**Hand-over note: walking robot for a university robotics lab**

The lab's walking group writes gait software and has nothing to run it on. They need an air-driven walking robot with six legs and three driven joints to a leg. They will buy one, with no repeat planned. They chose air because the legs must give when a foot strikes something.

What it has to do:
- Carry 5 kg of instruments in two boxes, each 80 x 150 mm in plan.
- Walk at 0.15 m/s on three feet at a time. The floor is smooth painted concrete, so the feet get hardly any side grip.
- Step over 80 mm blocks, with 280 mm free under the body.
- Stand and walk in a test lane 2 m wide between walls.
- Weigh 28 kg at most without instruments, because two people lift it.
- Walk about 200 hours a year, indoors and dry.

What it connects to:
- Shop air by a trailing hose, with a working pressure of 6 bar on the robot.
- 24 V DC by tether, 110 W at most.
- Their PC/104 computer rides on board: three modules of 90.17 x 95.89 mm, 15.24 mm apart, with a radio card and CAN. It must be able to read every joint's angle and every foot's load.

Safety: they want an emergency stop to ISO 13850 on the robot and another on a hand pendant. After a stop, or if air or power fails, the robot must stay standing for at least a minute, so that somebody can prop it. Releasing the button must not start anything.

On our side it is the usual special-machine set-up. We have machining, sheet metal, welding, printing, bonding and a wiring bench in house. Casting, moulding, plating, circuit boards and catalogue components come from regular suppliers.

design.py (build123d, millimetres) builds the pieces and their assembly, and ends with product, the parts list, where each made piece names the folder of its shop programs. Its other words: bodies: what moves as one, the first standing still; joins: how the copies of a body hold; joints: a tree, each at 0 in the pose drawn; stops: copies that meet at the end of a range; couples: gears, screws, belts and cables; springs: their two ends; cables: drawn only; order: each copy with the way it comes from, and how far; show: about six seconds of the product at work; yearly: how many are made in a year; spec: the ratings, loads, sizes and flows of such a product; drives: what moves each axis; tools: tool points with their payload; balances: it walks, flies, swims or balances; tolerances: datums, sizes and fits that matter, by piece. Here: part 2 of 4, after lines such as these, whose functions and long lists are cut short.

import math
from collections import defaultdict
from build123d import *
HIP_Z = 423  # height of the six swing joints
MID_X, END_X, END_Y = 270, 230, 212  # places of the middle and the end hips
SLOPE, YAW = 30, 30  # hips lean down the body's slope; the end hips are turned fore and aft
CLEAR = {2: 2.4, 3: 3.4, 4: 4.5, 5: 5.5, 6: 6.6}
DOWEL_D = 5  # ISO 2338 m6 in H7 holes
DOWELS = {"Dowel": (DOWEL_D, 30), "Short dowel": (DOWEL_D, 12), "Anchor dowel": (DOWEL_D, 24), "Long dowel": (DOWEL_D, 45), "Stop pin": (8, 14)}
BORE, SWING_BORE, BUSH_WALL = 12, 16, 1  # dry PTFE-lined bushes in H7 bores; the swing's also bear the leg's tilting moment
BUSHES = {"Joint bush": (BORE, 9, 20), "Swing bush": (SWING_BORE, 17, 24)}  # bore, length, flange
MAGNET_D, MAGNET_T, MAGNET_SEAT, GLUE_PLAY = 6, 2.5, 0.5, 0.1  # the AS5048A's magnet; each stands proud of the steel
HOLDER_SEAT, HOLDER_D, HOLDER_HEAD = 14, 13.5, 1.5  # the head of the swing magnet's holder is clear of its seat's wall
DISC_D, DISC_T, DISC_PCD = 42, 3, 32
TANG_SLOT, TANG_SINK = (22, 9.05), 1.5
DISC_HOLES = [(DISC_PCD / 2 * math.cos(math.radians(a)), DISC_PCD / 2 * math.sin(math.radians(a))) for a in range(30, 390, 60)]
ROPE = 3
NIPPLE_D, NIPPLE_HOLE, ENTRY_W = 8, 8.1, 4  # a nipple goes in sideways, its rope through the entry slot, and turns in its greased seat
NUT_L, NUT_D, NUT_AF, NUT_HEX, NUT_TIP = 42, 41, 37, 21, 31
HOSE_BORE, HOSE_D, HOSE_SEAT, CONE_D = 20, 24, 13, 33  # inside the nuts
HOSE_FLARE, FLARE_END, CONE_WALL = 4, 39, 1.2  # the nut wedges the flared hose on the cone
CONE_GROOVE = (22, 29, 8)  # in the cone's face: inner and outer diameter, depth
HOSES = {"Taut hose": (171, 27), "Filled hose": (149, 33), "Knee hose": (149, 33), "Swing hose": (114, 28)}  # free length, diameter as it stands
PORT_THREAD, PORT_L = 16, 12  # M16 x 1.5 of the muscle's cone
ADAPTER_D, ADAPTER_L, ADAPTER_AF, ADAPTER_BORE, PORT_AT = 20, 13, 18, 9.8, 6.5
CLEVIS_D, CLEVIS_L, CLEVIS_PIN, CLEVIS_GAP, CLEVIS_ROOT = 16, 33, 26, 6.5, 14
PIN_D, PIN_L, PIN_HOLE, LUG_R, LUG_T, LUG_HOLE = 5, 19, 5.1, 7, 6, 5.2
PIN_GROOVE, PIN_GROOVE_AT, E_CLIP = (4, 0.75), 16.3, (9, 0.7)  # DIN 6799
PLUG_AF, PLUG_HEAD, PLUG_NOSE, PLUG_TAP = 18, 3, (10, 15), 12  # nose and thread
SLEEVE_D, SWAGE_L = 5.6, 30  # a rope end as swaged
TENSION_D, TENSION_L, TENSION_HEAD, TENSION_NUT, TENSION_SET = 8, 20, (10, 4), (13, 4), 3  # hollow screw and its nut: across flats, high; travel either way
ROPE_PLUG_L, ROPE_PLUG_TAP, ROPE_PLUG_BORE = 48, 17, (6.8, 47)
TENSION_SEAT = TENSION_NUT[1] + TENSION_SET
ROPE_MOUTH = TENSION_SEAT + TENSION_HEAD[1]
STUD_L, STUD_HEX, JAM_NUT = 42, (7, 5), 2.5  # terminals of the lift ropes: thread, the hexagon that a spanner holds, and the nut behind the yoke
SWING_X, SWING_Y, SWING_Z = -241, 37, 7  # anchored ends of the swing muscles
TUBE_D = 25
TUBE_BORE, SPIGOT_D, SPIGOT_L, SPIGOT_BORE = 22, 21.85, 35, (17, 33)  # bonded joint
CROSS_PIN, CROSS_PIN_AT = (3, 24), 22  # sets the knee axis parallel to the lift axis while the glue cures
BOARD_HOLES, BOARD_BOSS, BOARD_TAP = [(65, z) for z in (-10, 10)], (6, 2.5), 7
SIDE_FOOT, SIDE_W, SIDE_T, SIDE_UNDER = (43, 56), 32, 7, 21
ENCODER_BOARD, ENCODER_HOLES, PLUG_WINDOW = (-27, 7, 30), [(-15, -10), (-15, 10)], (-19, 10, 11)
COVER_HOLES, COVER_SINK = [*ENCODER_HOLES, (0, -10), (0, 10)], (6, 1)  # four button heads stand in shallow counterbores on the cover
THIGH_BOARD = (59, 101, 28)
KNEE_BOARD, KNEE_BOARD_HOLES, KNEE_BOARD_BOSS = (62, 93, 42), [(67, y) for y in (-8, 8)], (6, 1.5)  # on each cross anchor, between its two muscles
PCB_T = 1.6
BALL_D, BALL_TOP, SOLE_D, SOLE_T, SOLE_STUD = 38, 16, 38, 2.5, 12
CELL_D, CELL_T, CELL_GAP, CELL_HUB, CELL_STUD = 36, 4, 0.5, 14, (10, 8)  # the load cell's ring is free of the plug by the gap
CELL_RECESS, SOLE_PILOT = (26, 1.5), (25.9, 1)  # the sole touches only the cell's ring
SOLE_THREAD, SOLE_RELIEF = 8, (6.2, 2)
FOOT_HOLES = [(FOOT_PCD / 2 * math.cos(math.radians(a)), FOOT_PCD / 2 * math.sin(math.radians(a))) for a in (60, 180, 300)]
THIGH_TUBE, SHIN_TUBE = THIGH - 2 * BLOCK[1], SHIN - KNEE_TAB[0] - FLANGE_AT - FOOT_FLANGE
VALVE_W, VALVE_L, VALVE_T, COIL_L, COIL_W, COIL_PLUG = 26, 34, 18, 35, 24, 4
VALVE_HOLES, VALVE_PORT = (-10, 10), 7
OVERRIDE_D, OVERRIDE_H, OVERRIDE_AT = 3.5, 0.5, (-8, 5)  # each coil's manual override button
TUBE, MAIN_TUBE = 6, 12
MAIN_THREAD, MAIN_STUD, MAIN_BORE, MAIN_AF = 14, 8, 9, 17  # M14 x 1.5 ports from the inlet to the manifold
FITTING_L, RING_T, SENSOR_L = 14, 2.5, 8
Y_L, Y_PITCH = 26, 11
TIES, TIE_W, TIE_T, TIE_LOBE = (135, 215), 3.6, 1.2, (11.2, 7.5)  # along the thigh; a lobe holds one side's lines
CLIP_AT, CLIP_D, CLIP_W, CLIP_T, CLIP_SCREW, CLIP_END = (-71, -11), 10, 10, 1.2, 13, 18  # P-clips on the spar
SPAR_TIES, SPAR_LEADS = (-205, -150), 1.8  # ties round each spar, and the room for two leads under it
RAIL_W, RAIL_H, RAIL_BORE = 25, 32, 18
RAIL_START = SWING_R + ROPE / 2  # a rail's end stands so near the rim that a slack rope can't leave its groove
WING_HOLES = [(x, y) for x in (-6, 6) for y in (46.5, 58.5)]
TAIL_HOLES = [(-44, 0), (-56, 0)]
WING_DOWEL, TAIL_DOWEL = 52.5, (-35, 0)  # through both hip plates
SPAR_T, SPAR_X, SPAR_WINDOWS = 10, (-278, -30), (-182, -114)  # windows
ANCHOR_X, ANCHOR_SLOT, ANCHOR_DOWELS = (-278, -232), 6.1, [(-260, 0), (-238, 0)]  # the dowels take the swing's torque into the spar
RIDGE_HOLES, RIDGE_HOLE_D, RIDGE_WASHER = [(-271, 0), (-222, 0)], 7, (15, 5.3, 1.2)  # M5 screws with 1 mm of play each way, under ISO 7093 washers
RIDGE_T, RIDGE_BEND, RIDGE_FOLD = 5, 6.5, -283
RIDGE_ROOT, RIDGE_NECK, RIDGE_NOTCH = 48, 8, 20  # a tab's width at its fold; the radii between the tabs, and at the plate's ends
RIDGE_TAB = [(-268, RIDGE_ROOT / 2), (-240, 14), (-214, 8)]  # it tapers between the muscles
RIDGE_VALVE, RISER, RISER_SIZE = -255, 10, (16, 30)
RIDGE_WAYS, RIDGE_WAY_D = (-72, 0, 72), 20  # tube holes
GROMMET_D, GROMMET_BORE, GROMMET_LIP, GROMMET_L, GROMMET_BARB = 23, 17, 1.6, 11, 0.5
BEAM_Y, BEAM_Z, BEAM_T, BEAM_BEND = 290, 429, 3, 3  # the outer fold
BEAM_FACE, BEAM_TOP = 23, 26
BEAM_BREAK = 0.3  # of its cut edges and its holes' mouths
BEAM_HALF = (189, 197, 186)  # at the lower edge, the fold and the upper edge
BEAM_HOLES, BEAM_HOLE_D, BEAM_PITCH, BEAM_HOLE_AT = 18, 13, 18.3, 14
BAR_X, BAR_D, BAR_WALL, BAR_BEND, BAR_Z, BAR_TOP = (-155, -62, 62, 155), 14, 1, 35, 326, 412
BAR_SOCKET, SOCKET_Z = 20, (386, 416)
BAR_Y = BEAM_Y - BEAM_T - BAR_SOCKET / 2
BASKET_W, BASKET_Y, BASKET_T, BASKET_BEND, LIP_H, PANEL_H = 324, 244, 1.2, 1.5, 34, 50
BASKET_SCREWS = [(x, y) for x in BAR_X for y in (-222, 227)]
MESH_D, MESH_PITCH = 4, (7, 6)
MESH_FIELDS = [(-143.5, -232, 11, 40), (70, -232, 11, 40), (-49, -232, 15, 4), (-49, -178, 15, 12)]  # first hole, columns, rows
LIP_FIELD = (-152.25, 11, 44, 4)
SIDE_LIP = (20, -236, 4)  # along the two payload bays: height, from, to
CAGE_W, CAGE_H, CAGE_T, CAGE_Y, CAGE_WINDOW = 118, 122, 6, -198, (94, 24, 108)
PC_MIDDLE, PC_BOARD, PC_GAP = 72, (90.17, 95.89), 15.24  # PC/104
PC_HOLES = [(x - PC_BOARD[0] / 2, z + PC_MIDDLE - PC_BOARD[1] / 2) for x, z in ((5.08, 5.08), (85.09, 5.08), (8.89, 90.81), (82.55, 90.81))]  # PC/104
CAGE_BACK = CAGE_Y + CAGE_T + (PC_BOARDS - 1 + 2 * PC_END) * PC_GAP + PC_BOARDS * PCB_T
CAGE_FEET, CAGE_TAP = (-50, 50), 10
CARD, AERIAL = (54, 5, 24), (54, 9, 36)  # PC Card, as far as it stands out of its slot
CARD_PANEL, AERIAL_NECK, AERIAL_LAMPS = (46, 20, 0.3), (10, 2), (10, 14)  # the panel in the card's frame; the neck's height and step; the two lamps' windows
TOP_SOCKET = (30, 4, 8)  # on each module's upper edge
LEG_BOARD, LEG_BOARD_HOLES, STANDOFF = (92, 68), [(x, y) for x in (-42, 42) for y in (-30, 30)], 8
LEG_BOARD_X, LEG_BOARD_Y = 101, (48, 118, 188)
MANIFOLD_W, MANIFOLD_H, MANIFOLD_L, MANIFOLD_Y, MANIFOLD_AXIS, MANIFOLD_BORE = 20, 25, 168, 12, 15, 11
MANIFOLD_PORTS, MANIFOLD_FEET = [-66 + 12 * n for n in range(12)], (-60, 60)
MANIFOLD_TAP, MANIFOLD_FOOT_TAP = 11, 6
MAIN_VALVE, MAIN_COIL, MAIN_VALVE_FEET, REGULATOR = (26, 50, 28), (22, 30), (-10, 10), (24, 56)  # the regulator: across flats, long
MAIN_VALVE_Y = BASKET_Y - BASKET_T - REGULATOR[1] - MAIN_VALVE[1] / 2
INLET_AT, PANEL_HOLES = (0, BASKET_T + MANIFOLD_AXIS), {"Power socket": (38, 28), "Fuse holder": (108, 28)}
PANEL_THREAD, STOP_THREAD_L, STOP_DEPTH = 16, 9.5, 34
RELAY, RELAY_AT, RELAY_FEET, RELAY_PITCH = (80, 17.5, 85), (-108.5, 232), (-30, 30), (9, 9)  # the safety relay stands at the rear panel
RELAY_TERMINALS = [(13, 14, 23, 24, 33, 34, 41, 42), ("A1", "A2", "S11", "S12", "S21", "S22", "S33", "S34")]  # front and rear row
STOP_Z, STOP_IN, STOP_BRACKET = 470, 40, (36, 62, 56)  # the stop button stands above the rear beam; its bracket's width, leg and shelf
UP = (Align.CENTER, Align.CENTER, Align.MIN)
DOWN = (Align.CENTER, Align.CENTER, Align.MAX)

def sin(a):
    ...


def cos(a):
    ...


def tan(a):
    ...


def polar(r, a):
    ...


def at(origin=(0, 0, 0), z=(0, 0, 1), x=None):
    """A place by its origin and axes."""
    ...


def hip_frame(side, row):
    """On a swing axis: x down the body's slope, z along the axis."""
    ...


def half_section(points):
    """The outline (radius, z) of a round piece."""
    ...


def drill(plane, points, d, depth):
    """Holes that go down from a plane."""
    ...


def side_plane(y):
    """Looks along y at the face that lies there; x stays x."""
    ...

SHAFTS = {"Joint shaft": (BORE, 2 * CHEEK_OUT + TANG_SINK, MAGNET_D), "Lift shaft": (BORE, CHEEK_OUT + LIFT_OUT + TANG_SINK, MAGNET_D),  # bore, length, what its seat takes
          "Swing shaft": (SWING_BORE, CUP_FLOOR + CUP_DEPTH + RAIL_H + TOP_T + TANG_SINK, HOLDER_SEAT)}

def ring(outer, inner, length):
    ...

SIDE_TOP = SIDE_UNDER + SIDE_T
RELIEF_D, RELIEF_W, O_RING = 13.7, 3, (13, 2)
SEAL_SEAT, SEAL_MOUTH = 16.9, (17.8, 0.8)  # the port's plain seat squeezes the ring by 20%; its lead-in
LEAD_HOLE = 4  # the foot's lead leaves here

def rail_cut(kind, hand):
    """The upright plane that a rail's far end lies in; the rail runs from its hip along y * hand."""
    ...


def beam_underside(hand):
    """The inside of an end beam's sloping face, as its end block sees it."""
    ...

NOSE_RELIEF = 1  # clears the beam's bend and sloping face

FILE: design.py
def rail(kind, hand):
    cut, slope = rail_cut(kind, hand), beam_underside(hand).offset(-NOSE_RELIEF)
    with BuildPart() as bar:
        with Locations((0, hand * (RAIL_START + 80), 0)):
            Box(RAIL_W, 160, RAIL_H)
        split(bisect_by=cut, keep=Keep.BOTTOM)
        drill(Plane.XY.offset(RAIL_H / 2), [(x, hand * y) for x, y in WING_HOLES], CLEAR[5], RAIL_H)
        drill(Plane.XY.offset(RAIL_H / 2), [(0, hand * WING_DOWEL)], DOWEL_D, RAIL_H)
        if kind == "Long rail":
            drill(Plane.YZ.offset(RAIL_W / 2), [(hand * y, 0) for y in RAIL_WINDOWS], RAIL_BORE, RAIL_W)
        if kind == "End block":
            split(bisect_by=slope, keep=Keep.BOTTOM)
    return bar.part


RAIL_WINDOWS = (78, 100, 122)


def make_long_rail_left():
    return rail("Long rail", 1)


def make_long_rail_right():
    return rail("Long rail", -1)


def make_short_rail_left():
    return rail("Short rail", 1)


def make_short_rail_right():
    return rail("Short rail", -1)


def make_end_block_left():
    return rail("End block", 1)


def make_end_block_right():
    return rail("End block", -1)


BEAM_SET = (BEAM_BEND + BEAM_T) * tan((90 - SLOPE) / 2)  # from the fold to where the bend starts
BEAM_SLOPE = Plane(origin=(0, 0, 0), x_dir=(1, 0, 0), z_dir=(0, -sin(SLOPE), cos(SLOPE)))
BEAM_HOLE_ROW = [((n - (BEAM_HOLES - 1) / 2) * BEAM_PITCH, BEAM_HOLE_AT) for n in range(BEAM_HOLES)]


def make_end_beam():
    low, fold, high = BEAM_HALF
    with BuildPart() as beam:
        with BuildSketch(Plane.XZ):
            Polygon((-low, -BEAM_FACE), (low, -BEAM_FACE), (fold, -BEAM_SET), (-fold, -BEAM_SET), align=None)
        extrude(amount=-BEAM_T)
        with BuildSketch(Plane.XY.offset(-BEAM_SET)):
            Rectangle(2 * fold, BEAM_T, align=(Align.CENTER, Align.MIN))
        revolve(axis=Axis((0, BEAM_T + BEAM_BEND, -BEAM_SET), (-1, 0, 0)), revolution_arc=90 - SLOPE)
        with BuildSketch(BEAM_SLOPE):
            Polygon((-fold, BEAM_SET), (fold, BEAM_SET), (high, BEAM_TOP), (-high, BEAM_TOP), align=None)
        extrude(amount=-BEAM_T)
        drill(BEAM_SLOPE, BEAM_HOLE_ROW, BEAM_HOLE_D, BEAM_T)
        chamfer(beam.edges().filter_by(lambda e: round(e.length, 2) not in (BEAM_T, 2 * fold)), BEAM_BREAK)
    return beam.part


def make_stop_bracket():
    """Welded to the rear beam's face, which lies at y = 0."""
    (width, leg, shelf), half = STOP_BRACKET, BEAM_T / 2
    with BuildPart() as bracket:
        with BuildSketch(Plane.YZ):
            with BuildLine():
                FilletPolyline((half, -leg), (half, -half), (-shelf, -half), radius=BEAM_BEND + half)
            trace(line_width=BEAM_T)
        extrude(amount=width / 2, both=True)
        drill(Plane.XY, [(0, -STOP_IN)], PANEL_HOLE, BEAM_T)
    return bracket.part


def make_bar_socket():
    with BuildPart() as socket:
        Box(BAR_SOCKET, BAR_SOCKET, SOCKET_Z[1] - SOCKET_Z[0], align=UP)
        drill(Plane.XY.offset(SOCKET_Z[1] - SOCKET_Z[0]), [(0, 0)], BAR_D, SOCKET_Z[1] - SOCKET_Z[0])
    return socket.part


BAR_PILOT = 2.6
BAR_SCREWS = sorted({y for _, y in BASKET_SCREWS})


def make_guard_bar():
    rise = BAR_TOP - BAR_Z
    with BuildPart() as bar:
        with BuildLine(Plane.YZ):
            FilletPolyline((-BAR_Y, rise), (-BAR_Y, 0), (BAR_Y, 0), (BAR_Y, rise), radius=BAR_BEND)
        with BuildSketch(Plane(origin=(0, -BAR_Y, rise))):
            Circle(BAR_D / 2)
            Circle(BAR_D / 2 - BAR_WALL, mode=Mode.SUBTRACT)
        sweep()
        drill(Plane.XY.offset(BAR_D / 2), [(0, y) for y in BAR_SCREWS], BAR_PILOT, BAR_D / 2)
    return bar.part


def staggered(x, y, columns, rows):
    return [(x + (i + j % 2 / 2) * MESH_PITCH[0], y + j * MESH_PITCH[1]) for j in range(rows) for i in range(columns)]


LEG_BOARD_PLACES = {(side, row): (side * LEG_BOARD_X, LEG_BOARD_Y[row + 1]) for side in (1, -1) for row in (-1, 0, 1)}
STANDOFF_HOLES = [(x + u, y + v) for x, y in LEG_BOARD_PLACES.values() for u, v in LEG_BOARD_HOLES]
CAGE_SCREWS = [(x, y + CAGE_T / 2) for x in CAGE_FEET for y in (CAGE_Y, CAGE_BACK)]
AIR_SCREWS = [(0, MANIFOLD_Y + y) for y in MANIFOLD_FEET] + [(0, MAIN_VALVE_Y + y) for y in MAIN_VALVE_FEET]
RELAY_SCREWS = [(RELAY_AT[0] + x, RELAY_AT[1]) for x in RELAY_FEET]
FLOOR_HOLES = {3.9: BASKET_SCREWS, 4.2: STANDOFF_HOLES, CLEAR[3]: CAGE_SCREWS, CLEAR[4]: AIR_SCREWS + RELAY_SCREWS}
FLOOR_MESH = [p for field in MESH_FIELDS for p in staggered(*field)]
PANEL_HOLE = PANEL_THREAD + 0.2
REAR_HOLES = [INLET_AT, *PANEL_HOLES.values()]


def pierced(plane, width, start, end, holes):
    """A rectangle of sheet with its holes, {diameter: places}."""
    rim = Wire.make_polygon([(-width / 2, start), (width / 2, start), (width / 2, end), (-width / 2, end)])
    return plane * Face(rim, [Wire.make_circle(d / 2, Plane(origin=(*p, 0))) for d, places in holes.items() for p in places])


def make_basket():
    """z = 0 is the floor's underside; a perforated lip in front."""
    set_back = BASKET_BEND + BASKET_T
    flat = BASKET_Y - set_back
    with BuildPart() as basket:
        extrude(pierced(Plane.XY, BASKET_W, -flat, flat, {**FLOOR_HOLES, MESH_D: FLOOR_MESH}), amount=BASKET_T, dir=(0, 0, 1))
        for way, height, holes in ((-1, LIP_H, {MESH_D: staggered(*LIP_FIELD)}), (1, PANEL_H, {PANEL_HOLE: REAR_HOLES})):
            with BuildSketch(Plane.XZ.offset(-way * flat)):
                Rectangle(BASKET_W, BASKET_T, align=(Align.CENTER, Align.MIN))
            revolve(axis=Axis((0, way * flat, set_back), (way, 0, 0)), revolution_arc=90)
            extrude(pierced(Plane.XZ.offset(-way * BASKET_Y), BASKET_W, set_back, height, holes), amount=BASKET_T, dir=(0, -way, 0))
        high, start, end = SIDE_LIP
        for side in (1, -1):
            with BuildSketch(Plane.YZ.offset(side * BASKET_W / 2)):
                with Locations((start, 0)):
                    Rectangle(end - start, BASKET_T, align=(Align.MIN, Align.MIN))
            revolve(axis=Axis((side * BASKET_W / 2, 0, set_back), (0, -side, 0)), revolution_arc=90)
            with Locations((side * (BASKET_W / 2 + set_back - BASKET_T / 2), (start + end) / 2, set_back)):
                Box(BASKET_T, end - start, high - set_back, align=UP)
    return basket.part


SPAR_WINDOW, SPAR_RISE, SPAR_RAMP = (60, 22), 7, (-232, -212)  # the lower edge rises toward the ridge
SPAR_OUTLINE = [*[(x, SPAR_RISE - RAIL_H / 2) for x in (SPAR_X[0], SPAR_RAMP[0])], *[(x, -RAIL_H / 2) for x in (SPAR_RAMP[1], SPAR_X[1])], *[(x, RAIL_H / 2) for x in SPAR_X[::-1]]]


def make_spar():
    """Runs up the slope from a hip to the ridge, and bears the swing muscles' pull."""
    with BuildPart() as spar:
        with BuildSketch(Plane.XZ):
            Polygon(*SPAR_OUTLINE, align=None)
            with Locations(*[(x, 0) for x in SPAR_WINDOWS]):
                SlotOverall(*SPAR_WINDOW, mode=Mode.SUBTRACT)
        extrude(amount=SPAR_T / 2, both=True)
        with Locations((sum(ANCHOR_X) / 2, 0, SWING_Z)):
            Box(ANCHOR_X[1] - ANCHOR_X[0], SPAR_T, ANCHOR_SLOT, mode=Mode.SUBTRACT)
        drill(Plane.XZ.offset(SPAR_T / 2), [CLIP_AT], CLEAR[4], SPAR_T)
        top = Plane.XY.offset(RAIL_H / 2)
        drill(top, TAIL_HOLES, CLEAR[4], RAIL_H)
        drill(top, [TAIL_DOWEL, *ANCHOR_DOWELS], DOWEL_D, RAIL_H)
        drill(top, RIDGE_HOLES, CLEAR[5], RAIL_H / 2 - SWING_Z)
        drill(top, RIDGE_HOLES, 5, RAIL_H)
    return spar.part


SWING_PIN = SWING_X - CLEVIS_PIN
ANCHOR_WINDOWS, ANCHOR_WINDOW_D = [(-263, side * 15) for side in (1, -1)], 11


def make_ridge_anchor():
    with BuildPart() as anchor:
        with BuildSketch():
            with BuildLine():
                back, front = [(SWING_PIN + LUG_R * cos(a), SWING_Y + LUG_R * sin(a)) for a in (175, 20)]
                Polyline(back, (ANCHOR_X[0], 0), (ANCHOR_X[1], 0), (ANCHOR_X[1], 8), (SWING_PIN + 17, 16), front)
                ThreePointArc(front, (SWING_PIN, SWING_Y + LUG_R), back)
            make_face()
            with Locations((SWING_PIN, SWING_Y)):
                Circle(LUG_HOLE / 2, mode=Mode.SUBTRACT)
            mirror(about=Plane.XZ)
            with Locations(RIDGE_HOLES[0]):
                Circle(CLEAR[5] / 2, mode=Mode.SUBTRACT)
            with Locations(*ANCHOR_DOWELS):
                Circle(DOWEL_D / 2, mode=Mode.SUBTRACT)
            with Locations(*ANCHOR_WINDOWS):
                Circle(ANCHOR_WINDOW_D / 2, mode=Mode.SUBTRACT)
        extrude(amount=LUG_T / 2, both=True)
    return anchor.part


RIDGE_Z = HIP_Z - RIDGE_FOLD * sin(SLOPE) + RAIL_H / 2 * cos(SLOPE)  # underside
RIDGE_SET = RIDGE_BEND * tan(SLOPE / 2)
RIDGE_REACH = -RIDGE_FOLD * cos(SLOPE) - RAIL_H / 2 * sin(SLOPE) + RIDGE_SET  # from a hip to the flat top's edge
HIPS = [(side, row) for side in (1, -1) for row in (-1, 0, 1)]


def ridge_tab(side, row):
    """Where a tab leaves the ridge plate's flat top: x points outward."""
    return Pos(side * (END_X if row else MID_X), row * END_Y) * Rot(0, 0, row * YAW if side > 0 else 180 - row * YAW) * Pos(-RIDGE_REACH, 0)


def ridge_outline():
    """The flat top: a spine with a neck out to each tab's fold, rounded in every corner between them."""
    with BuildSketch() as outline:
        with Locations(*[ridge_tab(*hip) for hip in HIPS]):
            Rectangle(MID_X - RIDGE_REACH, RIDGE_ROOT, align=(Align.MAX, Align.CENTER))
        Rectangle(2 * (MID_X - RIDGE_REACH - RIDGE_NECK - 0.5), 2 * ridge_tab(1, 1).position.Y)
        fillet(outline.vertices().filter_by_position(Axis.X, -1, 1), RIDGE_NOTCH)
        fillet([v for v in outline.vertices() if abs(abs(v.X) - (MID_X - RIDGE_REACH - RIDGE_NECK - 0.5)) < 0.01], RIDGE_NECK)
    return outline.sketch


def tab_outline():
    """A ridge tab beyond its fold, in its hip's x and y."""
    side = [(RIDGE_FOLD + RIDGE_SET, RIDGE_ROOT / 2), *RIDGE_TAB]
    with BuildSketch() as outline:
        Polygon(*[(x, -y) for x, y in side], *side[::-1], align=None)
        fillet(outline.vertices().group_by(Axis.X)[-1], 5)
        fillet(outline.vertices().filter_by_position(Axis.X, RIDGE_TAB[0][0], RIDGE_TAB[1][0]), RIDGE_NOTCH)
    return outline.sketch


def tab_face(hip):
    """A tab's upper face, as the ridge plate sees it."""
    return Plane(Pos(0, 0, -RIDGE_Z) * hip_frame(*hip) * Pos(0, 0, RAIL_H / 2 + RIDGE_T))


RIDGE_VALVE_HOLES = [(RIDGE_VALVE, y) for y in VALVE_HOLES]


def make_ridge_plate():
    """Nothing locates it: each tab is clamped on its spar wherever the welded frame has put that.
    A tab's root bears 50 MPa at the rated swing torque, 110 at the peak, and 125 with a laden tripod's load as well; it yields at 160 or more."""
    top, tab = ridge_outline(), tab_outline()
    with BuildPart() as ridge:
        extrude(top, amount=RIDGE_T)
        drill(Plane.XY.offset(RIDGE_T), [(0, y) for y in RIDGE_WAYS], RIDGE_WAY_D, RIDGE_T)
        for hip in HIPS:
            root, slope = Plane(ridge_tab(*hip)), tab_face(hip)
            with BuildSketch(Plane(root.origin, x_dir=root.y_dir, z_dir=root.x_dir)):
                Rectangle(RIDGE_ROOT, RIDGE_T, align=(Align.CENTER, Align.MIN))
            revolve(axis=Axis(root.origin - Vector(0, 0, RIDGE_BEND), root.y_dir), revolution_arc=SLOPE)
            extrude(slope * tab, amount=RIDGE_T, dir=-slope.z_dir)
            drill(slope, RIDGE_HOLES, RIDGE_HOLE_D, RIDGE_T)
            drill(slope, RIDGE_VALVE_HOLES, 3, RIDGE_T)
    return ridge.part


def make_valve_riser():
    """Lifts the swing valves clear of the ridge screws, and 7.5 mm over the muscles' sensors, whose leads turn under the coils.."""
    with BuildPart() as riser:
        with BuildSketch():
            RectangleRounded(*RISER_SIZE, 3)
            with Locations(*[(0, y) for y in VALVE_HOLES]):
                Circle(CLEAR[3] / 2, mode=Mode.SUBTRACT)
        extrude(amount=RISER)
    return riser.part


# ================================================================ in the belly
def make_computer_frame():
    width, low, high = CAGE_WINDOW
    with BuildPart() as frame:
        with BuildSketch():
            Rectangle(CAGE_W, CAGE_H, align=(Align.CENTER, Align.MIN))
            with Locations((0, (high + low + 14) / 2)):
                RectangleRounded(width, high - low - 14, 3.5, mode=Mode.SUBTRACT)
            with Locations((0, low + 10)):
                RectangleRounded(56, 20, 3.5, mode=Mode.SUBTRACT)
        extrude(amount=CAGE_T)
        drill(Plane.XY.offset(CAGE_T), PC_HOLES, CLEAR[3], CAGE_T)
        drill(Plane.XZ, [(x, CAGE_T / 2) for x in CAGE_FEET], 3, CAGE_TAP)
    return frame.part


def make_manifold():
    """One bore feeds 24 M5 outlets."""
    with BuildPart() as manifold:
        Box(MANIFOLD_W, MANIFOLD_L, MANIFOLD_H, align=UP)
        for way in (1, -1):
            drill(side_plane(way * MANIFOLD_L / 2), [(0, -way * MANIFOLD_AXIS)], MAIN_THREAD, MANIFOLD_TAP)
        drill(Plane.XZ.offset(MANIFOLD_L / 2), [(0, MANIFOLD_AXIS)], MANIFOLD_BORE, MANIFOLD_L)
        drill(Plane.YZ.offset(MANIFOLD_W / 2), [(y, MANIFOLD_AXIS) for y in MANIFOLD_PORTS], 5, MANIFOLD_W)
        drill(Plane.XY.offset(MANIFOLD_FOOT_TAP), [(0, y) for y in MANIFOLD_FEET], 4, MANIFOLD_FOOT_TAP)
    return manifold.part


def board(start, end, width, holes):
    with BuildPart() as pcb:
        with BuildSketch():
            with Locations(((start + end) / 2, 0)):
                RectangleRounded(end - start, width, 2)
            with Locations(*holes):
                Circle(1.6, mode=Mode.SUBTRACT)
        extrude(amount=PCB_T)
    return pcb.part


def make_encoder_board():
    return board(*ENCODER_BOARD, COVER_HOLES)


def make_thigh_board():
    return board(*THIGH_BOARD, BOARD_HOLES)


def make_knee_board():
    return board(*KNEE_BOARD, KNEE_BOARD_HOLES)


def make_leg_board():
    return board(-LEG_BOARD[0] / 2, LEG_BOARD[0] / 2, LEG_BOARD[1], LEG_BOARD_HOLES)


# ================================================================ bought parts
def make_muscle_nut():
    with BuildPart() as nut:
        revolve(half_section([(CONE_D / 2, 1), (NUT_AF / 2 - 1, 1), (NUT_D / 2, 3), (NUT_D / 2, NUT_HEX - 1.5), (NUT_AF / 2 - 0.1, NUT_HEX), (NUT_TIP / 2, NUT_L - 0.6), (NUT_TIP / 2 - 0.6, NUT_L),
                              (HOSE_D / 2, NUT_L), (HOSE_D / 2, FLARE_END), (HOSE_D / 2 + HOSE_FLARE, HOSE_SEAT), (CONE_D / 2, HOSE_SEAT)]), Axis.Z)
        with BuildSketch():
            RegularPolygon(NUT_AF / 2, 6, major_radius=False, rotation=30)
        extrude(amount=NUT_L, mode=Mode.INTERSECT)
    return nut.part


def make_muscle_cone():
    """Its port is M16 x 1.5, with a seal seat in front of the thread."""
    (inner, outer, deep), r, root = CONE_GROOVE, HOSE_BORE / 2, HOSE_BORE / 2 + HOSE_FLARE
    face = [(SEAL_MOUTH[0] / 2, 0), (inner / 2, 0), (inner / 2, deep), (outer / 2, deep), (outer / 2, 0), (CONE_D / 2 - 0.6, 0), (CONE_D / 2, 0.6)]
    port = [(PORT_THREAD / 2, HOSE_SEAT), (PORT_THREAD / 2, RELIEF_W), (SEAL_SEAT / 2, RELIEF_W), (SEAL_SEAT / 2, SEAL_MOUTH[1])]
    with BuildPart() as cone:
        revolve(half_section([*face, (CONE_D / 2, HOSE_SEAT), (root, HOSE_SEAT), (r, FLARE_END), (r - CONE_WALL, FLARE_END), (root - CONE_WALL, HOSE_SEAT), *port]), Axis.Z)
    return cone.part


def make_hose(length, d):
    """Swells from the nuts' mouths to its diameter."""
    end, swell, wall = length + 2 * NUT_L, 24, (HOSE_D - HOSE_BORE) / 2
    with BuildPart() as hose:
        with BuildSketch(Plane.XZ):
            with BuildLine():
                for r, big in ((HOSE_D / 2, d / 2), (HOSE_BORE / 2, d / 2 - wall)):
                    Polyline((r + HOSE_FLARE, HOSE_SEAT), (r, FLARE_END), (r, NUT_L))
                    TangentArc((big, NUT_L + swell), (r, NUT_L), tangent=(0, -1))
                    Line((big, NUT_L + swell), (big, end - NUT_L - swell))
                    TangentArc((big, end - NUT_L - swell), (r, end - NUT_L), tangent=(0, 1))
                    Polyline((r, end - NUT_L), (r, end - FLARE_END), (r + HOSE_FLARE, end - HOSE_SEAT))
                for z in (HOSE_SEAT, end - HOSE_SEAT):
                    Line((HOSE_BORE / 2 + HOSE_FLARE, z), (HOSE_D / 2 + HOSE_FLARE, z))
            make_face()
        revolve(axis=Axis.Z)
    return hose.part


def make_o_ring():
    inside, cord = O_RING
    with BuildPart() as seal:
        Torus((inside + cord) / 2, cord / 2)
    return seal.part

def make_tension_screw():
    """Turns freely round the rope, and bears on the rope's sleeve with its tip."""
    flats, high = TENSION_HEAD
    with BuildPart() as screw:
        with BuildSketch():
            RegularPolygon(flats / 2, 6, major_radius=False, rotation=30)
        extrude(amount=high)
        Cylinder(TENSION_D / 2, TENSION_L, align=DOWN)
        drill(Plane.XY.offset(high), [(0, 0)], ROPE + 0.4, high + TENSION_L)
        chamfer(screw.edges().filter_by(GeomType.CIRCLE).sort_by(Axis.Z)[-1], 1)
    return screw.part


def make_dowel(d, length):
    with BuildPart() as dowel:
        Cylinder(d / 2, length, align=UP)
        chamfer(dowel.edges().filter_by(GeomType.CIRCLE), d / 10)
    return dowel.part


def make_cross_pin():
    d, length = CROSS_PIN
    with BuildPart() as pin:
        add(ring(d, 0.6 * d, length))
        Box(d, 0.3, length, align=(Align.MIN, Align.CENTER, Align.MIN), mode=Mode.SUBTRACT)
    return pin.part


def make_thigh_tube():
    with BuildPart() as spar:
        add(ring(TUBE_D, TUBE_BORE, THIGH_TUBE))
        drill(Plane.XZ.offset(TUBE_D / 2), [(0, CROSS_PIN_AT), (0, THIGH_TUBE - CROSS_PIN_AT)], CROSS_PIN[0], TUBE_D)
    return spar.part


def make_load_cell():
    """A pancake: the sole is screwed to its ring, and its hub's hollow stud takes the lead into the shin."""
    (recess, deep), (d, length), ring_top = CELL_RECESS, CELL_STUD, CELL_T - CELL_GAP
    with BuildPart() as cell:
        revolve(half_section([(0, deep), (recess / 2, deep), (recess / 2, 0.4), (recess / 2 + 0.4, 0), (CELL_D / 2, 0), (CELL_D / 2, ring_top), (CELL_HUB / 2, ring_top), (CELL_HUB / 2, CELL_T),
                              (d / 2, CELL_T), (d / 2, CELL_T + length), (0, CELL_T + length)]), Axis.Z)
        drill(Plane.XY.offset(CELL_T + length), [(0, 0)], LEAD_HOLE, length)
        drill(Plane.XY.offset(ring_top), FOOT_HOLES, 2, ring_top)
    return cell.part


def make_nipple(length):
    with BuildPart() as nipple:
        Cylinder(NIPPLE_D / 2, length)
    return nipple.part


def make_valve_body():
    """z = 0 is its mounting face; supply and exhaust on +x, the outlet on -x, all M5."""
    with BuildPart() as body:
        Box(VALVE_W, VALVE_L, VALVE_T, align=UP)
        chamfer(body.edges().filter_by(Axis.Y), 0.6)
        drill(Plane.XY.offset(VALVE_T), [(0, y) for y in VALVE_HOLES], CLEAR[3], VALVE_T)
        drill(Plane.YZ.offset(VALVE_W / 2), [(s * VALVE_PORT, VALVE_T / 2) for s in (1, -1)], 5, 6)
        drill(Plane.YZ.offset(6 - VALVE_W / 2), [(0, VALVE_T / 2)], 5, 6)
    return body.part


def make_valve_coil():
    with BuildPart() as coil:
        with BuildSketch():
            RectangleRounded(COIL_W, VALVE_T - 1, 2)
        extrude(amount=COIL_L)
        chamfer(coil.edges().group_by(Axis.Z)[-1], 1.2)
        with Locations((-5, 0, COIL_L)):
            Box(9, 8, COIL_PLUG, align=UP)
        with Locations(*[at((OVERRIDE_AT[0], side * (VALVE_T - 1) / 2, OVERRIDE_AT[1]), (0, side, 0)) for side in (1, -1)]):
            Cylinder(OVERRIDE_D / 2 + 0.6, OVERRIDE_H, align=DOWN, mode=Mode.SUBTRACT)
            Cylinder(OVERRIDE_D / 2, OVERRIDE_H, align=DOWN)
    return coil.part


def make_silencer():
    with BuildPart() as silencer:
        with BuildSketch():
            RegularPolygon(4, 6, major_radius=False)
        extrude(amount=3)
        revolve(half_section([(1.2, -4), (2.5, -4), (2.5, 0), (3.8, 0), (3.8, 12), (3, 13), (0, 13), (0, 11), (1.2, 11)]), Axis.Z)
    return silencer.part


def make_fitting(tube=TUBE, flats=10, thread=5, stud=4, orifice=2.5):
    with BuildPart() as fitting:
        with BuildSketch():
            RegularPolygon(flats / 2, 6, major_radius=False)
        extrude(amount=4)
        Cylinder(tube / 2 + 1.8, FITTING_L, align=UP)
        Cylinder(thread / 2, stud, align=DOWN)
        drill(Plane.XY.offset(FITTING_L), [(0, 0)], tube + 0.2, FITTING_L - 2)
        drill(Plane.XY.offset(2), [(0, 0)], orifice, stud + 2)
    return fitting.part


def make_release_ring(tube=TUBE):
    return ring(tube + 4.6, tube + 0.2, RING_T)


def make_y_piece():
    """One tube in at z = 0, two out at the top."""
    outlets = [(s * Y_PITCH / 2, 0) for s in (1, -1)]
    with BuildPart() as y:
        Cylinder(5, Y_L / 2 - 2, align=UP)
        with BuildSketch(Plane.XY.offset(Y_L / 2 - 2)):
            SlotCenterToCenter(Y_PITCH, 10.4)
        extrude(amount=Y_L / 2 + 2)
        with Locations((0, 0, -RING_T), *[(x, y, Y_L) for x, y in outlets]):
            Cylinder(5.3, RING_T, align=UP)
        drill(Plane.XY.offset(Y_L + RING_T), outlets, TUBE + 0.2, Y_L / 2 + RING_T)
        drill(Plane.XY.offset(Y_L / 2 + 3), [(0, 0)], TUBE + 0.2, Y_L / 2 + 3 + RING_T)
    return y.part


def make_pressure_sensor():
    with BuildPart() as sensor:
        with BuildSketch():
            RegularPolygon(4, 6, major_radius=False)
        extrude(amount=4)
        Cylinder(3, SENSOR_L, align=UP)
        Cylinder(2.5, 4, align=DOWN)
    return sensor.part


def make_ball():
    with BuildPart() as ball:
        Sphere(BALL_D / 2)
        split(bisect_by=Plane.XY.offset(BALL_TOP), keep=Keep.BOTTOM)
        drill(Plane.XY.offset(BALL_TOP), [(0, 0)], SOLE_THREAD, SOLE_STUD + 2)
    return ball.part


def make_puck(d, length):
    with BuildPart() as puck:
        Cylinder(d / 2, length, align=UP)
        chamfer(puck.edges().filter_by(GeomType.CIRCLE), min(0.5, length / 10))
    return puck.part


def make_bush(bore, length, flange):
    """The flange's underside is at z = 0."""
    r, out, end = bore / 2, bore / 2 + BUSH_WALL, BUSH_WALL - length
    with BuildPart() as bush:
        revolve(half_section([(r, end), (out - 0.2, end), (out, end + 0.6), (out, 0), (flange / 2, 0), (flange / 2, BUSH_WALL), (r + 0.6, BUSH_WALL), (r, BUSH_WALL - 0.6)]), Axis.Z)
    return bush.part


def make_clevis_pin():
    r, neck, far = PIN_D / 2, PIN_GROOVE[0] / 2, PIN_GROOVE_AT + PIN_GROOVE[1]
    with BuildPart() as pin:
        revolve(half_section([(0, -PIN_L), (r - 0.6, -PIN_L), (r, 0.6 - PIN_L), (r, -far), (neck, -far), (neck, -PIN_GROOVE_AT), (r, -PIN_GROOVE_AT), (r, 0), (4, 0), (4, 0.8), (3.2, 1.6), (0, 1.6)]), Axis.Z)
    return pin.part


def make_e_clip():
    """Open toward +x."""
    with BuildPart() as clip:
        with BuildSketch():
            Circle(E_CLIP[0] / 2)
            Circle(PIN_GROOVE[0] / 2, mode=Mode.SUBTRACT)
            Rectangle(E_CLIP[0], 0.835 * PIN_GROOVE[0], align=(Align.MIN, Align.CENTER), mode=Mode.SUBTRACT)
        extrude(amount=E_CLIP[1])
    return clip.part


def make_rope_stud():
    """The thread stands on z = 0; under it are the hexagon and the swaged shank."""
    flats, high = STUD_HEX
    with BuildPart() as stud:
        with BuildSketch():
            RegularPolygon(flats / 2, 6, major_radius=False)
        extrude(amount=-high)
        Cylinder(2.5, STUD_L, align=UP)
        Cylinder(SLEEVE_D / 2, high + SWAGE_L, align=DOWN)
        chamfer([stud.edges().sort_by(Axis.Z)[end] for end in (0, -1)], 0.5)
        drill(Plane.XY.offset(-high), [(0, 0)], ROPE, SWAGE_L)
    return stud.part


def make_grommet():
    """A snap bushing: its flange lies on z = 0, and four barbed fingers catch under the sheet."""
    bore, r, catch = GROMMET_BORE / 2, RIDGE_WAY_D / 2 - 0.1, -RIDGE_T - 0.2
    with BuildPart() as grommet:
        revolve(half_section([(bore, -GROMMET_L), (r - 0.4, -GROMMET_L), (RIDGE_WAY_D / 2 + GROMMET_BARB, catch), (r, catch), (r, 0), (GROMMET_D / 2, 0),
                              (GROMMET_D / 2, GROMMET_LIP), (bore + 0.8, GROMMET_LIP), (bore, GROMMET_LIP - 0.8)]), Axis.Z)
        with PolarLocations(0, 2, angular_range=180):
            Box(GROMMET_D, 3, GROMMET_L, align=DOWN, mode=Mode.SUBTRACT)
    return grommet.part


CLIP_LEGS = 2 * CLIP_T + 0.2


def make_p_clip():
    """Lies on z = 0; the lines run along y, the screw is at +x."""
    r, bend = (CLIP_D + CLIP_T) / 2, 1 + CLIP_T / 2
    middle, upper = r + CLIP_T / 2, CLIP_LEGS - CLIP_T / 2
    fall = math.degrees(math.asin((middle - upper - bend) / (r + bend)))
    heel = (r + bend) * cos(fall)
    with BuildPart() as band:
        with BuildLine(Plane.XZ) as path:
            Line((CLIP_END, CLIP_T / 2), (0, CLIP_T / 2))
            CenterArc((0, middle), r, -90, -270 - fall)
            CenterArc((heel, upper + bend), bend, 180 - fall, 90 + fall)
            Line((heel, upper), (CLIP_END, upper))
        with BuildSketch(Plane(origin=(CLIP_END, 0, CLIP_T / 2), x_dir=(0, 1, 0), z_dir=(-1, 0, 0))):
            Rectangle(CLIP_W, CLIP_T)
        sweep(path=path.line)
        drill(Plane.XY.offset(CLIP_LEGS), [(CLIP_SCREW, 0)], 4.4, CLIP_LEGS)
    return band.part


def tie_outline(grow):
    """Taut round the thigh's tube and the lines on both its sides."""
    reach, r = TIE_LOBE
    a = math.degrees(math.acos((TUBE_D / 2 - r) / reach))
    (x, y), (u, v) = polar(TUBE_D / 2 + grow, a), polar(r + grow, a)
    with BuildSketch() as outline:
        with BuildLine():
            for s in (1, -1):
                ThreePointArc((s * x, s * y), (0, s * (TUBE_D / 2 + grow)), (-s * x, s * y))
                ThreePointArc((s * (reach + u), v), (s * (reach + r + grow), 0), (s * (reach + u), -v))
                Line((s * x, y), (s * (reach + u), v))
                Line((s * x, -y), (s * (reach + u), -v))
        make_face()
    return outline.sketch


def make_cable_tie():
    band = tie_outline(TIE_T) - tie_outline(0)
    with BuildPart() as tie:
        extrude(band, amount=TIE_W / 2, both=True)
        with Locations((0, TUBE_D / 2 + TIE_T / 2, 0)):
            Box(6.4, 4.6, 6.2, align=(Align.CENTER, Align.MIN, Align.CENTER))
    return tie.part


def make_spar_tie():
    """Taut round a spar and the leads under it; z runs along the spar, y up."""
    high = RAIL_H + SPAR_LEADS
    with BuildPart() as tie:
        with BuildSketch(Plane.XY.shift_origin((0, -SPAR_LEADS / 2, 0))):
            RectangleRounded(SPAR_T + 2 * TIE_T, high + 2 * TIE_T, TIE_T)
            Rectangle(SPAR_T, high, mode=Mode.SUBTRACT)
        extrude(amount=TIE_W / 2, both=True)
        with Locations((0, RAIL_H / 2 + TIE_T / 2, 0)):
            Box(6.4, 4.6, 6.2, align=(Align.CENTER, Align.MIN, Align.CENTER))
    return tie.part


SCREW_HEADS = {"ISO4762": {2: (3.8, 2, 1.5), 3: (5.5, 3, 2.5), 4: (7, 4, 3), 5: (8.5, 5, 4), 6: (10, 6, 5)},  # across, high, key
               "ISO7380": {3: (5.7, 1.65, 2), 4: (7.6, 2.2, 2.5)}, "ISO10642": {3: (6.72, 1.86, 2), 4: (8.96, 2.48, 2.5)}, "TAPPING": {3.5: (6.6, 2.9, 2)}}


def make_screw(standard, d, length):
    across, high, key = SCREW_HEADS[standard][d]
    r, rim = d / 2, across / 2
    head = {"ISO4762": [(r, 0), (rim, 0), (rim, 0.9 * high), (0.9 * rim, high)], "ISO10642": [(r, -high), (rim, 0)]}.get(
        standard, [(r, 0), (rim, 0), (rim, 0.15 * high), (0.75 * rim, 0.7 * high), (0.45 * rim, high)])
    tip = [(0.35, -length), (r, 0.8 * d - length)] if standard == "TAPPING" else [(0.77 * r, -length), (r, 0.12 * d - length)]
    top = head[-1][1]
    with BuildPart() as screw:
        revolve(half_section([(0, -length), *tip, *head, (0, top)]), Axis.Z)
        with BuildSketch(Plane.XY.offset(top)):
            RegularPolygon(key / 2, 6, major_radius=False)
        extrude(amount=-0.55 * high, mode=Mode.SUBTRACT)
    return screw.part


def make_nut(d, flats, high):
    with BuildPart() as nut:
        with BuildSketch():
            RegularPolygon(flats / 2, 6, major_radius=False)
            Circle(d / 2, mode=Mode.SUBTRACT)
        extrude(amount=high)
    return nut.part


def make_nylon_nut(d, flats, high, whole):
    with BuildPart() as nut:
        add(make_nut(d, flats, high))
        add(ring(0.94 * flats, d, whole))
    return nut.part


def make_stack_spacer():
    with BuildPart() as spacer:
        with BuildSketch():
            RegularPolygon(2.75, 6, major_radius=False)
        extrude(amount=PC_GAP)
        drill(Plane.XY.offset(PC_GAP), [(0, 0)], 3, 10)
        Cylinder(1.5, 9, align=DOWN)
    return spacer.part


def make_pc_module():
    """A PC/104 module, x across, y up, its parts on +z; the bus connector reaches the next module."""
    with BuildPart() as module:
        with BuildSketch():
            with Locations((0, PC_MIDDLE)):
                Rectangle(*PC_BOARD)
            with Locations(*PC_HOLES):
                Circle(1.6, mode=Mode.SUBTRACT)
        extrude(amount=PCB_T)
        bus = ((0.6, -36.5, 81.3, 5.1, PC_GAP), (5.7, -41.6, 50.8, 5.1, PC_GAP))
        for x, y, length, width, high in ((0, 32, 58, 8, 11), (-14, 8, 26, 26, 5), (22, 14, 14, 20, 3), (20, -14, 20, 12, 9), (-12, -24, 36, 10, 3), *bus):
            with Locations((x, PC_MIDDLE + y, PCB_T)):
                Box(length, width, high, align=UP)
        length, high, deep = TOP_SOCKET
        with Locations(at((0, PC_MIDDLE + PC_BOARD[1] / 2, PCB_T + high / 2), (0, 1, 0))):
            Box(*TOP_SOCKET, align=DOWN)
            Box(length - 3, high - 2, deep - 3, align=DOWN, mode=Mode.SUBTRACT)
    return module.part


def make_block(length, width, high):
    with BuildPart() as block:
        with BuildSketch():
            RectangleRounded(length, width, 1)
        extrude(amount=high)
    return block.part


def make_radio_card():
    """Its face is at -y."""
    width, high, deep = CARD_PANEL
    with BuildPart() as card:
        add(make_block(*CARD))
        with Locations((0, -CARD[1] / 2, 0)):
            Box(width, 2 * deep, high, align=UP, mode=Mode.SUBTRACT)
    return card.part


def make_radio_aerial():
    (width, thick, high), (neck, ledge) = AERIAL, AERIAL_NECK
    with BuildPart() as aerial:
        add(make_block(*AERIAL))
        fillet(aerial.edges().group_by(Axis.Z)[-1], 0.8)
        with Locations((0, -thick / 2, 0)):
            Box(width, 2 * ledge, neck, align=UP, mode=Mode.SUBTRACT)
        drill(Plane.XZ.offset(thick / 2), [(x, high - 3) for x in AERIAL_LAMPS], 2, 0.5)
    return aerial.part


def make_main_valve():
    width, length, high = MAIN_VALVE
    with BuildPart() as valve:
        Box(*MAIN_VALVE, align=UP)
        with Locations((0, 0, high)):
            Cylinder(MAIN_COIL[0] / 2, MAIN_COIL[1], align=UP)
        for way in (1, -1):
            drill(side_plane(way * length / 2), [(0, -way * MANIFOLD_AXIS)], MAIN_THREAD, MANIFOLD_TAP)
        drill(Plane.XZ.offset(length / 2), [(0, MANIFOLD_AXIS)], MAIN_BORE, length)
        drill(Plane.XY.offset(8), [(0, y) for y in MAIN_VALVE_FEET], 4, 8)
        drill(Plane.YZ.offset(width / 2), [(0, MANIFOLD_AXIS)], 5, 6)
    return valve.part


def ported(flats, high):
    """A hexagon on z = 0 with a stud for the main ports under it."""
    with BuildPart() as part:
        with BuildSketch():
            RegularPolygon(flats / 2, 6, major_radius=False)
        extrude(amount=high)
        Cylinder(MAIN_THREAD / 2, MAIN_STUD, align=DOWN)
    return part.part


def make_regulator():
    """In line: a stud below and a port above, both M14 x 1.5."""
    top = Plane.XY.offset(REGULATOR[1])
    with BuildPart() as regulator:
        add(ported(*REGULATOR))
        drill(top, [(0, 0)], MAIN_THREAD, MANIFOLD_TAP)
        drill(top, [(0, 0)], MAIN_BORE, REGULATOR[1] + MAIN_STUD)
    return regulator.part


def make_relief_valve():
    with BuildPart() as valve:
        add(ported(MAIN_AF, 6))
        Cylinder(7, 16, align=UP)
    return valve.part


def make_air_inlet():
    """Its stud passes through the rear panel into the regulator."""
    with BuildPart() as inlet:
        add(ported(19, 4))
        revolve(half_section([(0, 4), (7, 4), (7, 13), (6, 14), (6, 17), (7, 18), (7, 22), (5.5, 24), (0, 24)]), Axis.Z)
        drill(Plane.XY.offset(24), [(0, 0)], MAIN_BORE, 24 + MAIN_STUD)
    return inlet.part


TERMINALS = {name: ((n - (len(row) - 1) / 2) * RELAY_PITCH[0], side * RELAY_PITCH[1] / 2) for side, row in zip((-1, 1), RELAY_TERMINALS) for n, name in enumerate(row)}


def make_safety_relay():
    """Spring terminals on top, two M4 inserts underneath."""
    with BuildPart() as relay:
        add(make_block(*RELAY))
        drill(Plane.XY.offset(RELAY[2]), TERMINALS.values(), 3.4, 6)
        drill(Plane.XY.offset(8), [(x, 0) for x in RELAY_FEET], 4, 8)
    return relay.part


def make_stop_button():
    with BuildPart() as button:
        revolve(half_section([(0, -STOP_THREAD_L), (8, -STOP_THREAD_L), (8, 0), (10, 0), (10, 5), (6.5, 5), (6.5, 13), (15, 13), (15, 27), (0, 27)]), Axis.Z)
        fillet(button.edges().sort_by(Axis.Z)[-1], 7)
    return button.part


def make_stop_contacts():
    """Clip onto the button from behind the panel, which lies at z = 0."""
    with BuildPart() as contacts:
        with Locations((0, 0, -STOP_THREAD_L)):
            Box(20, 20, 6, align=DOWN)
            Box(17.3, 17.8, STOP_DEPTH - 6 - STOP_THREAD_L, align=DOWN)
        with Locations((0, 0, -STOP_DEPTH)), GridLocations(8.8, 13.3, 2, 2):
            Box(2.8, 0.5, 6, align=UP)
    return contacts.part


def make_panel_part(head, high, behind):
    """Stands on z = 0 with its M16 x 1 thread through the panel."""
    with BuildPart() as part:
        revolve(half_section([(0, -behind), (7, -behind), (7, -10), (8, -10), (8, 0), (10.5, 0), (10.5, 3), (8, 3), (8, high - 6), (head / 2, high - 6), (head / 2, high - 2), (head / 2 - 2, high), (0, high)]), Axis.Z)
    return part.part


# ================================================================ putting it together
PLACES, BODIES = defaultdict(list), defaultdict(list, frame=[])
ORDER, JOINS, JOINTS, STOPS, COUPLES, DRIVES, HOSE_ENDS, CABLES = [], [], [], [], [], [], [], []
X, Y, Z = Vector(1, 0, 0), Vector(0, 1, 0), Vector(0, 0, 1)
FLIP = Rot(180, 0, 0)


def point(frame, *p):
    return [round(v, 3) for v in (frame * Pos(*p)).position]


def heading(frame, way):
    return [round(v, 5) for v in ((frame * Pos(*way)).position - frame.position).normalized()]


def new(piece, place, body):
    PLACES[piece].append(place)
    BODIES[body].append(f"{piece}-{len(PLACES[piece])}")
    return BODIES[body][-1]


def step(steps, names, frame, way, travel):
    steps.append({"put": names, "from": heading(frame, way), "travel": travel})
    return names


def put(steps, piece, frame, body, way=Z, travel=30):
    return step(steps, [new(piece, frame, body)], frame, way, travel)[0]


def put_each(steps, piece, frame, points, body, z=0, way=Z, travel=None):
    """A pattern of like pieces; screws come down from their own length."""
    return step(steps, [new(piece, frame * Pos(*p, z), body) for p in points], frame, way, travel or SCREWS[piece][2] + 2)


def put_group(steps, name, inner, frame, way, travel):
    steps.append({"group": name, "steps": inner})
    step(steps, ["@" + name], frame, way, travel)


def by_path(frame, *moves):
    """The last piece that was put comes by several straight moves, listed from its place outward."""
    ORDER[-1] = {"put": ORDER[-1]["put"], "path": [[round(length * v, 3) for v in heading(frame, way)] for way, length in moves]}


def cable(d, finish, *through):
    CABLES.append({"d": d, "finish": finish, "through": list(through)})


def on(body, frame):
    """Gives the points of a cable that are fixed to a body."""
    return lambda p, way: [body, point(frame, *p), heading(frame, way)]


def tube(*through, d=TUBE):
    cable(d, "black plastic", *through)


def lead(*through, d=1.6, finish="black rubber"):
    cable(d, finish, *through)


def fitting(steps, frame, body, kind="Fitting"):
    """Screws a push-in fitting into a port; gives its mouth, with z pointing out."""
    step(steps, [new(kind, frame, body), new(kind + " ring", frame * Pos(0, 0, FITTING_L), body)], frame, Z, 6.5)
    return on(body, frame * Pos(0, 0, FITTING_L + RING_T))


def leave(mouth):
    return mouth((0, 0, 0), Z)


def enter(mouth):
    return mouth((0, 0, 0), -Z)


def y_piece(steps, frame, body):
    """Hangs in its tubes; gives the places where it grips them, the inlet first."""
    mouths = [frame * FLIP, *[frame * Pos(s * Y_PITCH / 2, 0, Y_L) for s in (-1, 1)]]
    put(steps, "Y-piece", frame, body, X, 5)
    return [on(body, mouth * Pos(0, 0, -4)) for mouth in mouths]


def valve(steps, frame, body):
    """One muscle's fill and vent valve; gives its supply mouth, its outlet mouth and its two coil plugs."""
    coils = [frame * at((0, s * VALVE_L / 2, VALVE_T / 2), (0, s, 0)) for s in (1, -1)]
    inner = []
    step(inner, [new("Valve body", frame, body), *[new("Valve coil", c, body) for c in coils]], frame, Z, 30)
    put(inner, "Silencer", frame * at((VALVE_W / 2, -VALVE_PORT, VALVE_T / 2), (1, 0, 0), (0, 0, 1)), body)
    supply = fitting(inner, frame * at((VALVE_W / 2, VALVE_PORT, VALVE_T / 2), (1, 0, 0), (0, 0, 1)), body)
    outlet = fitting(inner, frame * at((-VALVE_W / 2, 0, VALVE_T / 2), (-1, 0, 0), (0, 0, 1)), body)
    put_group(steps, f"valve {len(PLACES['Valve body'])}", inner, frame, Z, 40)
    return supply, outlet, [on(body, c * Pos(-5, 0, COIL_L + COIL_PLUG)) for c in coils]


def sealed_plug(steps, piece, frame, body, travel):
    """The O-ring lies in the thread's relief and seals in the plain seat of the muscle's cone."""
    inner = []
    name = put(inner, piece, frame, body)
    put(inner, "O-ring", frame * Pos(0, 0, RELIEF_W / 2), body, travel=travel)
    put_group(steps, name.lower() + " with ring", inner, frame, -Z, travel)


def dowels(steps, piece, frame, points, body, top, into):
    """Driven in from above, until their heads stand at top."""
    length = DOWELS[piece][1]
    names = put_each(steps, piece, frame, points, body, top - length, travel=length + 16)
    JOINS.extend([name, into, "press"] for name in names)
    return names


def muscle(steps, frame, hose, body, end_body, way, end_plug="Rope plug"):
    """z runs from the anchored end to the free one, y along the clevis pin. Gives the free end's face, the air mouth, the sensor's plug and the unit's two ends."""
    length = HOSES[hose][0] + 2 * NUT_L
    free, inner = frame * Pos(0, 0, length) * FLIP, []
    unit = [new("Muscle nut", frame, body), new("Muscle nut", free, end_body), new(hose, frame, body), new("Muscle cone", frame, body), new("Muscle cone", free, end_body)]
    step(inner, unit, frame, Z, 30)
    HOSE_ENDS.append({"copy": unit[2], "from": [body, point(frame, 0, 0, HOSE_SEAT)], "to": [end_body, point(free, 0, 0, HOSE_SEAT)]})
    sealed_plug(inner, "Air adapter", frame, body, 25)
    sealed_plug(inner, end_plug, free, end_body, ROPE_PLUG_L + 2)
    air = fitting(inner, frame * at((0, ADAPTER_AF / 2, -PORT_AT), (0, 1, 0)), body)
    sensor = frame * at((0, -ADAPTER_AF / 2, -PORT_AT), (0, -1, 0))
    put(inner, "Pressure sensor", sensor, body)
    out = free * FLIP * Pos(0, 0, PLUG_HEAD)
    if end_plug == "End plug":
        put(inner, "Lock nut", out, end_body)
    put_group(steps, f"muscle {len(HOSE_ENDS)}", inner, frame, way, 70)
    head = frame * at((0, CLEVIS_D / 2, -CLEVIS_PIN), (0, 1, 0))
    pin = put(steps, "Clevis pin", head, body, travel=PIN_L + 1)
    JOINS.append([put(steps, "Pin clip", head * Pos(0, 0, -PIN_GROOVE_AT - E_CLIP[1]), body, -X, 8), pin, "snap"])
    return out, air, on(body, sensor * Pos(0, 0, SENSOR_L)), unit[:2]


def rope_end(steps, face, body):
    """The tension screw turns on the rope, so it goes into a muscle's plug, and sets the length, without twisting it. Gives the rope's first points."""
    inner, head, deep = [], face * Pos(0, 0, TENSION_SEAT), TENSION_L + SWAGE_L
    step(inner, [new("Tension screw", head, body), new("Rope terminal", head * Pos(0, 0, -deep), body)], face, Z, 30)
    put(inner, "Tension nut", face, body, -Z, deep)
    put_group(steps, body + " rope", inner, face, Z, deep - TENSION_SEAT + 2)
    return [on(body, face)((0, 0, z), Z) for z in (TENSION_SEAT - TENSION_L, ROPE_MOUTH)]


def hinge(name, parent, child, frame, way, span, angle):
    JOINTS.append({"name": name, "type": "hinge", "on": parent, "moves": child, "at": point(frame), "axis": heading(frame, way), "range": [round(v - angle, 1) for v in span]})


def range_of(joint):
    return next(j["range"] for j in JOINTS if j["name"] == joint)


def stop(joint, screw, slotted):
    STOPS.extend({"joint": joint, "at": end, "between": [slotted, screw]} for end in range_of(joint))


def last(piece):
    return f"{piece}-{len(PLACES[piece])}"


def stroke(end_body, parent, end, joint, arm):
    """A muscle's free end follows its joint through the rope; arm is negative where a positive turn shortens it."""
    ratio = round(math.radians(arm), 4)
    JOINTS.append({"name": end_body + " stroke", "type": "slide", "on": parent, "moves": end_body, "at": point(end), "axis": heading(end, Z), "range": sorted(round(v * ratio, 2) for v in range_of(joint))})
    COUPLES.append({"follows": end_body + " stroke", "drive": joint, "ratio": ratio, "cable": True})


def bushes(steps, frame, kind, width, hub, body):
    """Pressed into both ends of a hub; z is the joint's axis."""
    for side in (frame, frame * FLIP):
        JOINS.append([put(steps, kind, side * Pos(0, 0, width / 2), body, travel=BUSHES[kind][1] + 8), hub, "press"])


def axle(steps, frame, kind, above, body):
    """Shaft, magnet and flange go in as one, and six screws hold them in the fork."""
    inner, flange, (_, length, seated) = [], frame * Pos(0, 0, above), SHAFTS[kind]
    root = flange * Pos(0, 0, TANG_SINK - length)
    name = carrier = put(inner, kind, root, body)
    if seated == HOLDER_SEAT:
        carrier = put(inner, "Magnet holder", root * Pos(0, 0, MAGNET_SEAT), body, -Z)
        JOINS.append([carrier, name, "glue"])
    JOINS.append([put(inner, "Magnet", root * Pos(0, 0, MAGNET_SEAT - MAGNET_T), body, -Z), carrier, "glue"])
    put(inner, "Shaft flange", flange, body, travel=10)
    put_each(inner, "Shaft screw", flange, [(0, 0)], body, DISC_T)
    put_group(steps, name.lower() + " with flange", inner, root, Z, length + 3)
    put_each(steps, "Flange screw", flange, DISC_HOLES, body, DISC_T)


def encoder(steps, frame, piece, under, body):
    """A plate with the encoder board under it; gives the board's plug."""
    inner, below = [], frame * Pos(0, 0, under - PCB_T)
    name = put(inner, piece, frame, body)
    put(inner, "Encoder board", below, body, -Z)
    if piece == "Encoder plate":
        put_each(inner, "Cover screw", frame, COVER_HOLES, body, SIDE_TOP - COVER_SINK[1])
        put_each(inner, "Cover nut", below * FLIP, COVER_HOLES, body, travel=6)
    else:
        put_each(inner, "Encoder screw", below * FLIP, ENCODER_HOLES, body)
    put_group(steps, name.lower() + " with board", inner, frame, Z, 40)
    return plug(frame, (PLUG_WINDOW[0], 0), body, under + SIDE_T)


def wrap(pulley, arm, angle, nipple):
    """A rope's last points, in its pulley's plane: where it meets the groove at mid range, and its nipple."""
    turn = math.copysign(1, nipple - angle)
    return [pulley((*polar(arm, a), 0), (-turn * sin(a), turn * cos(a), 0)) for a in (angle, nipple)]
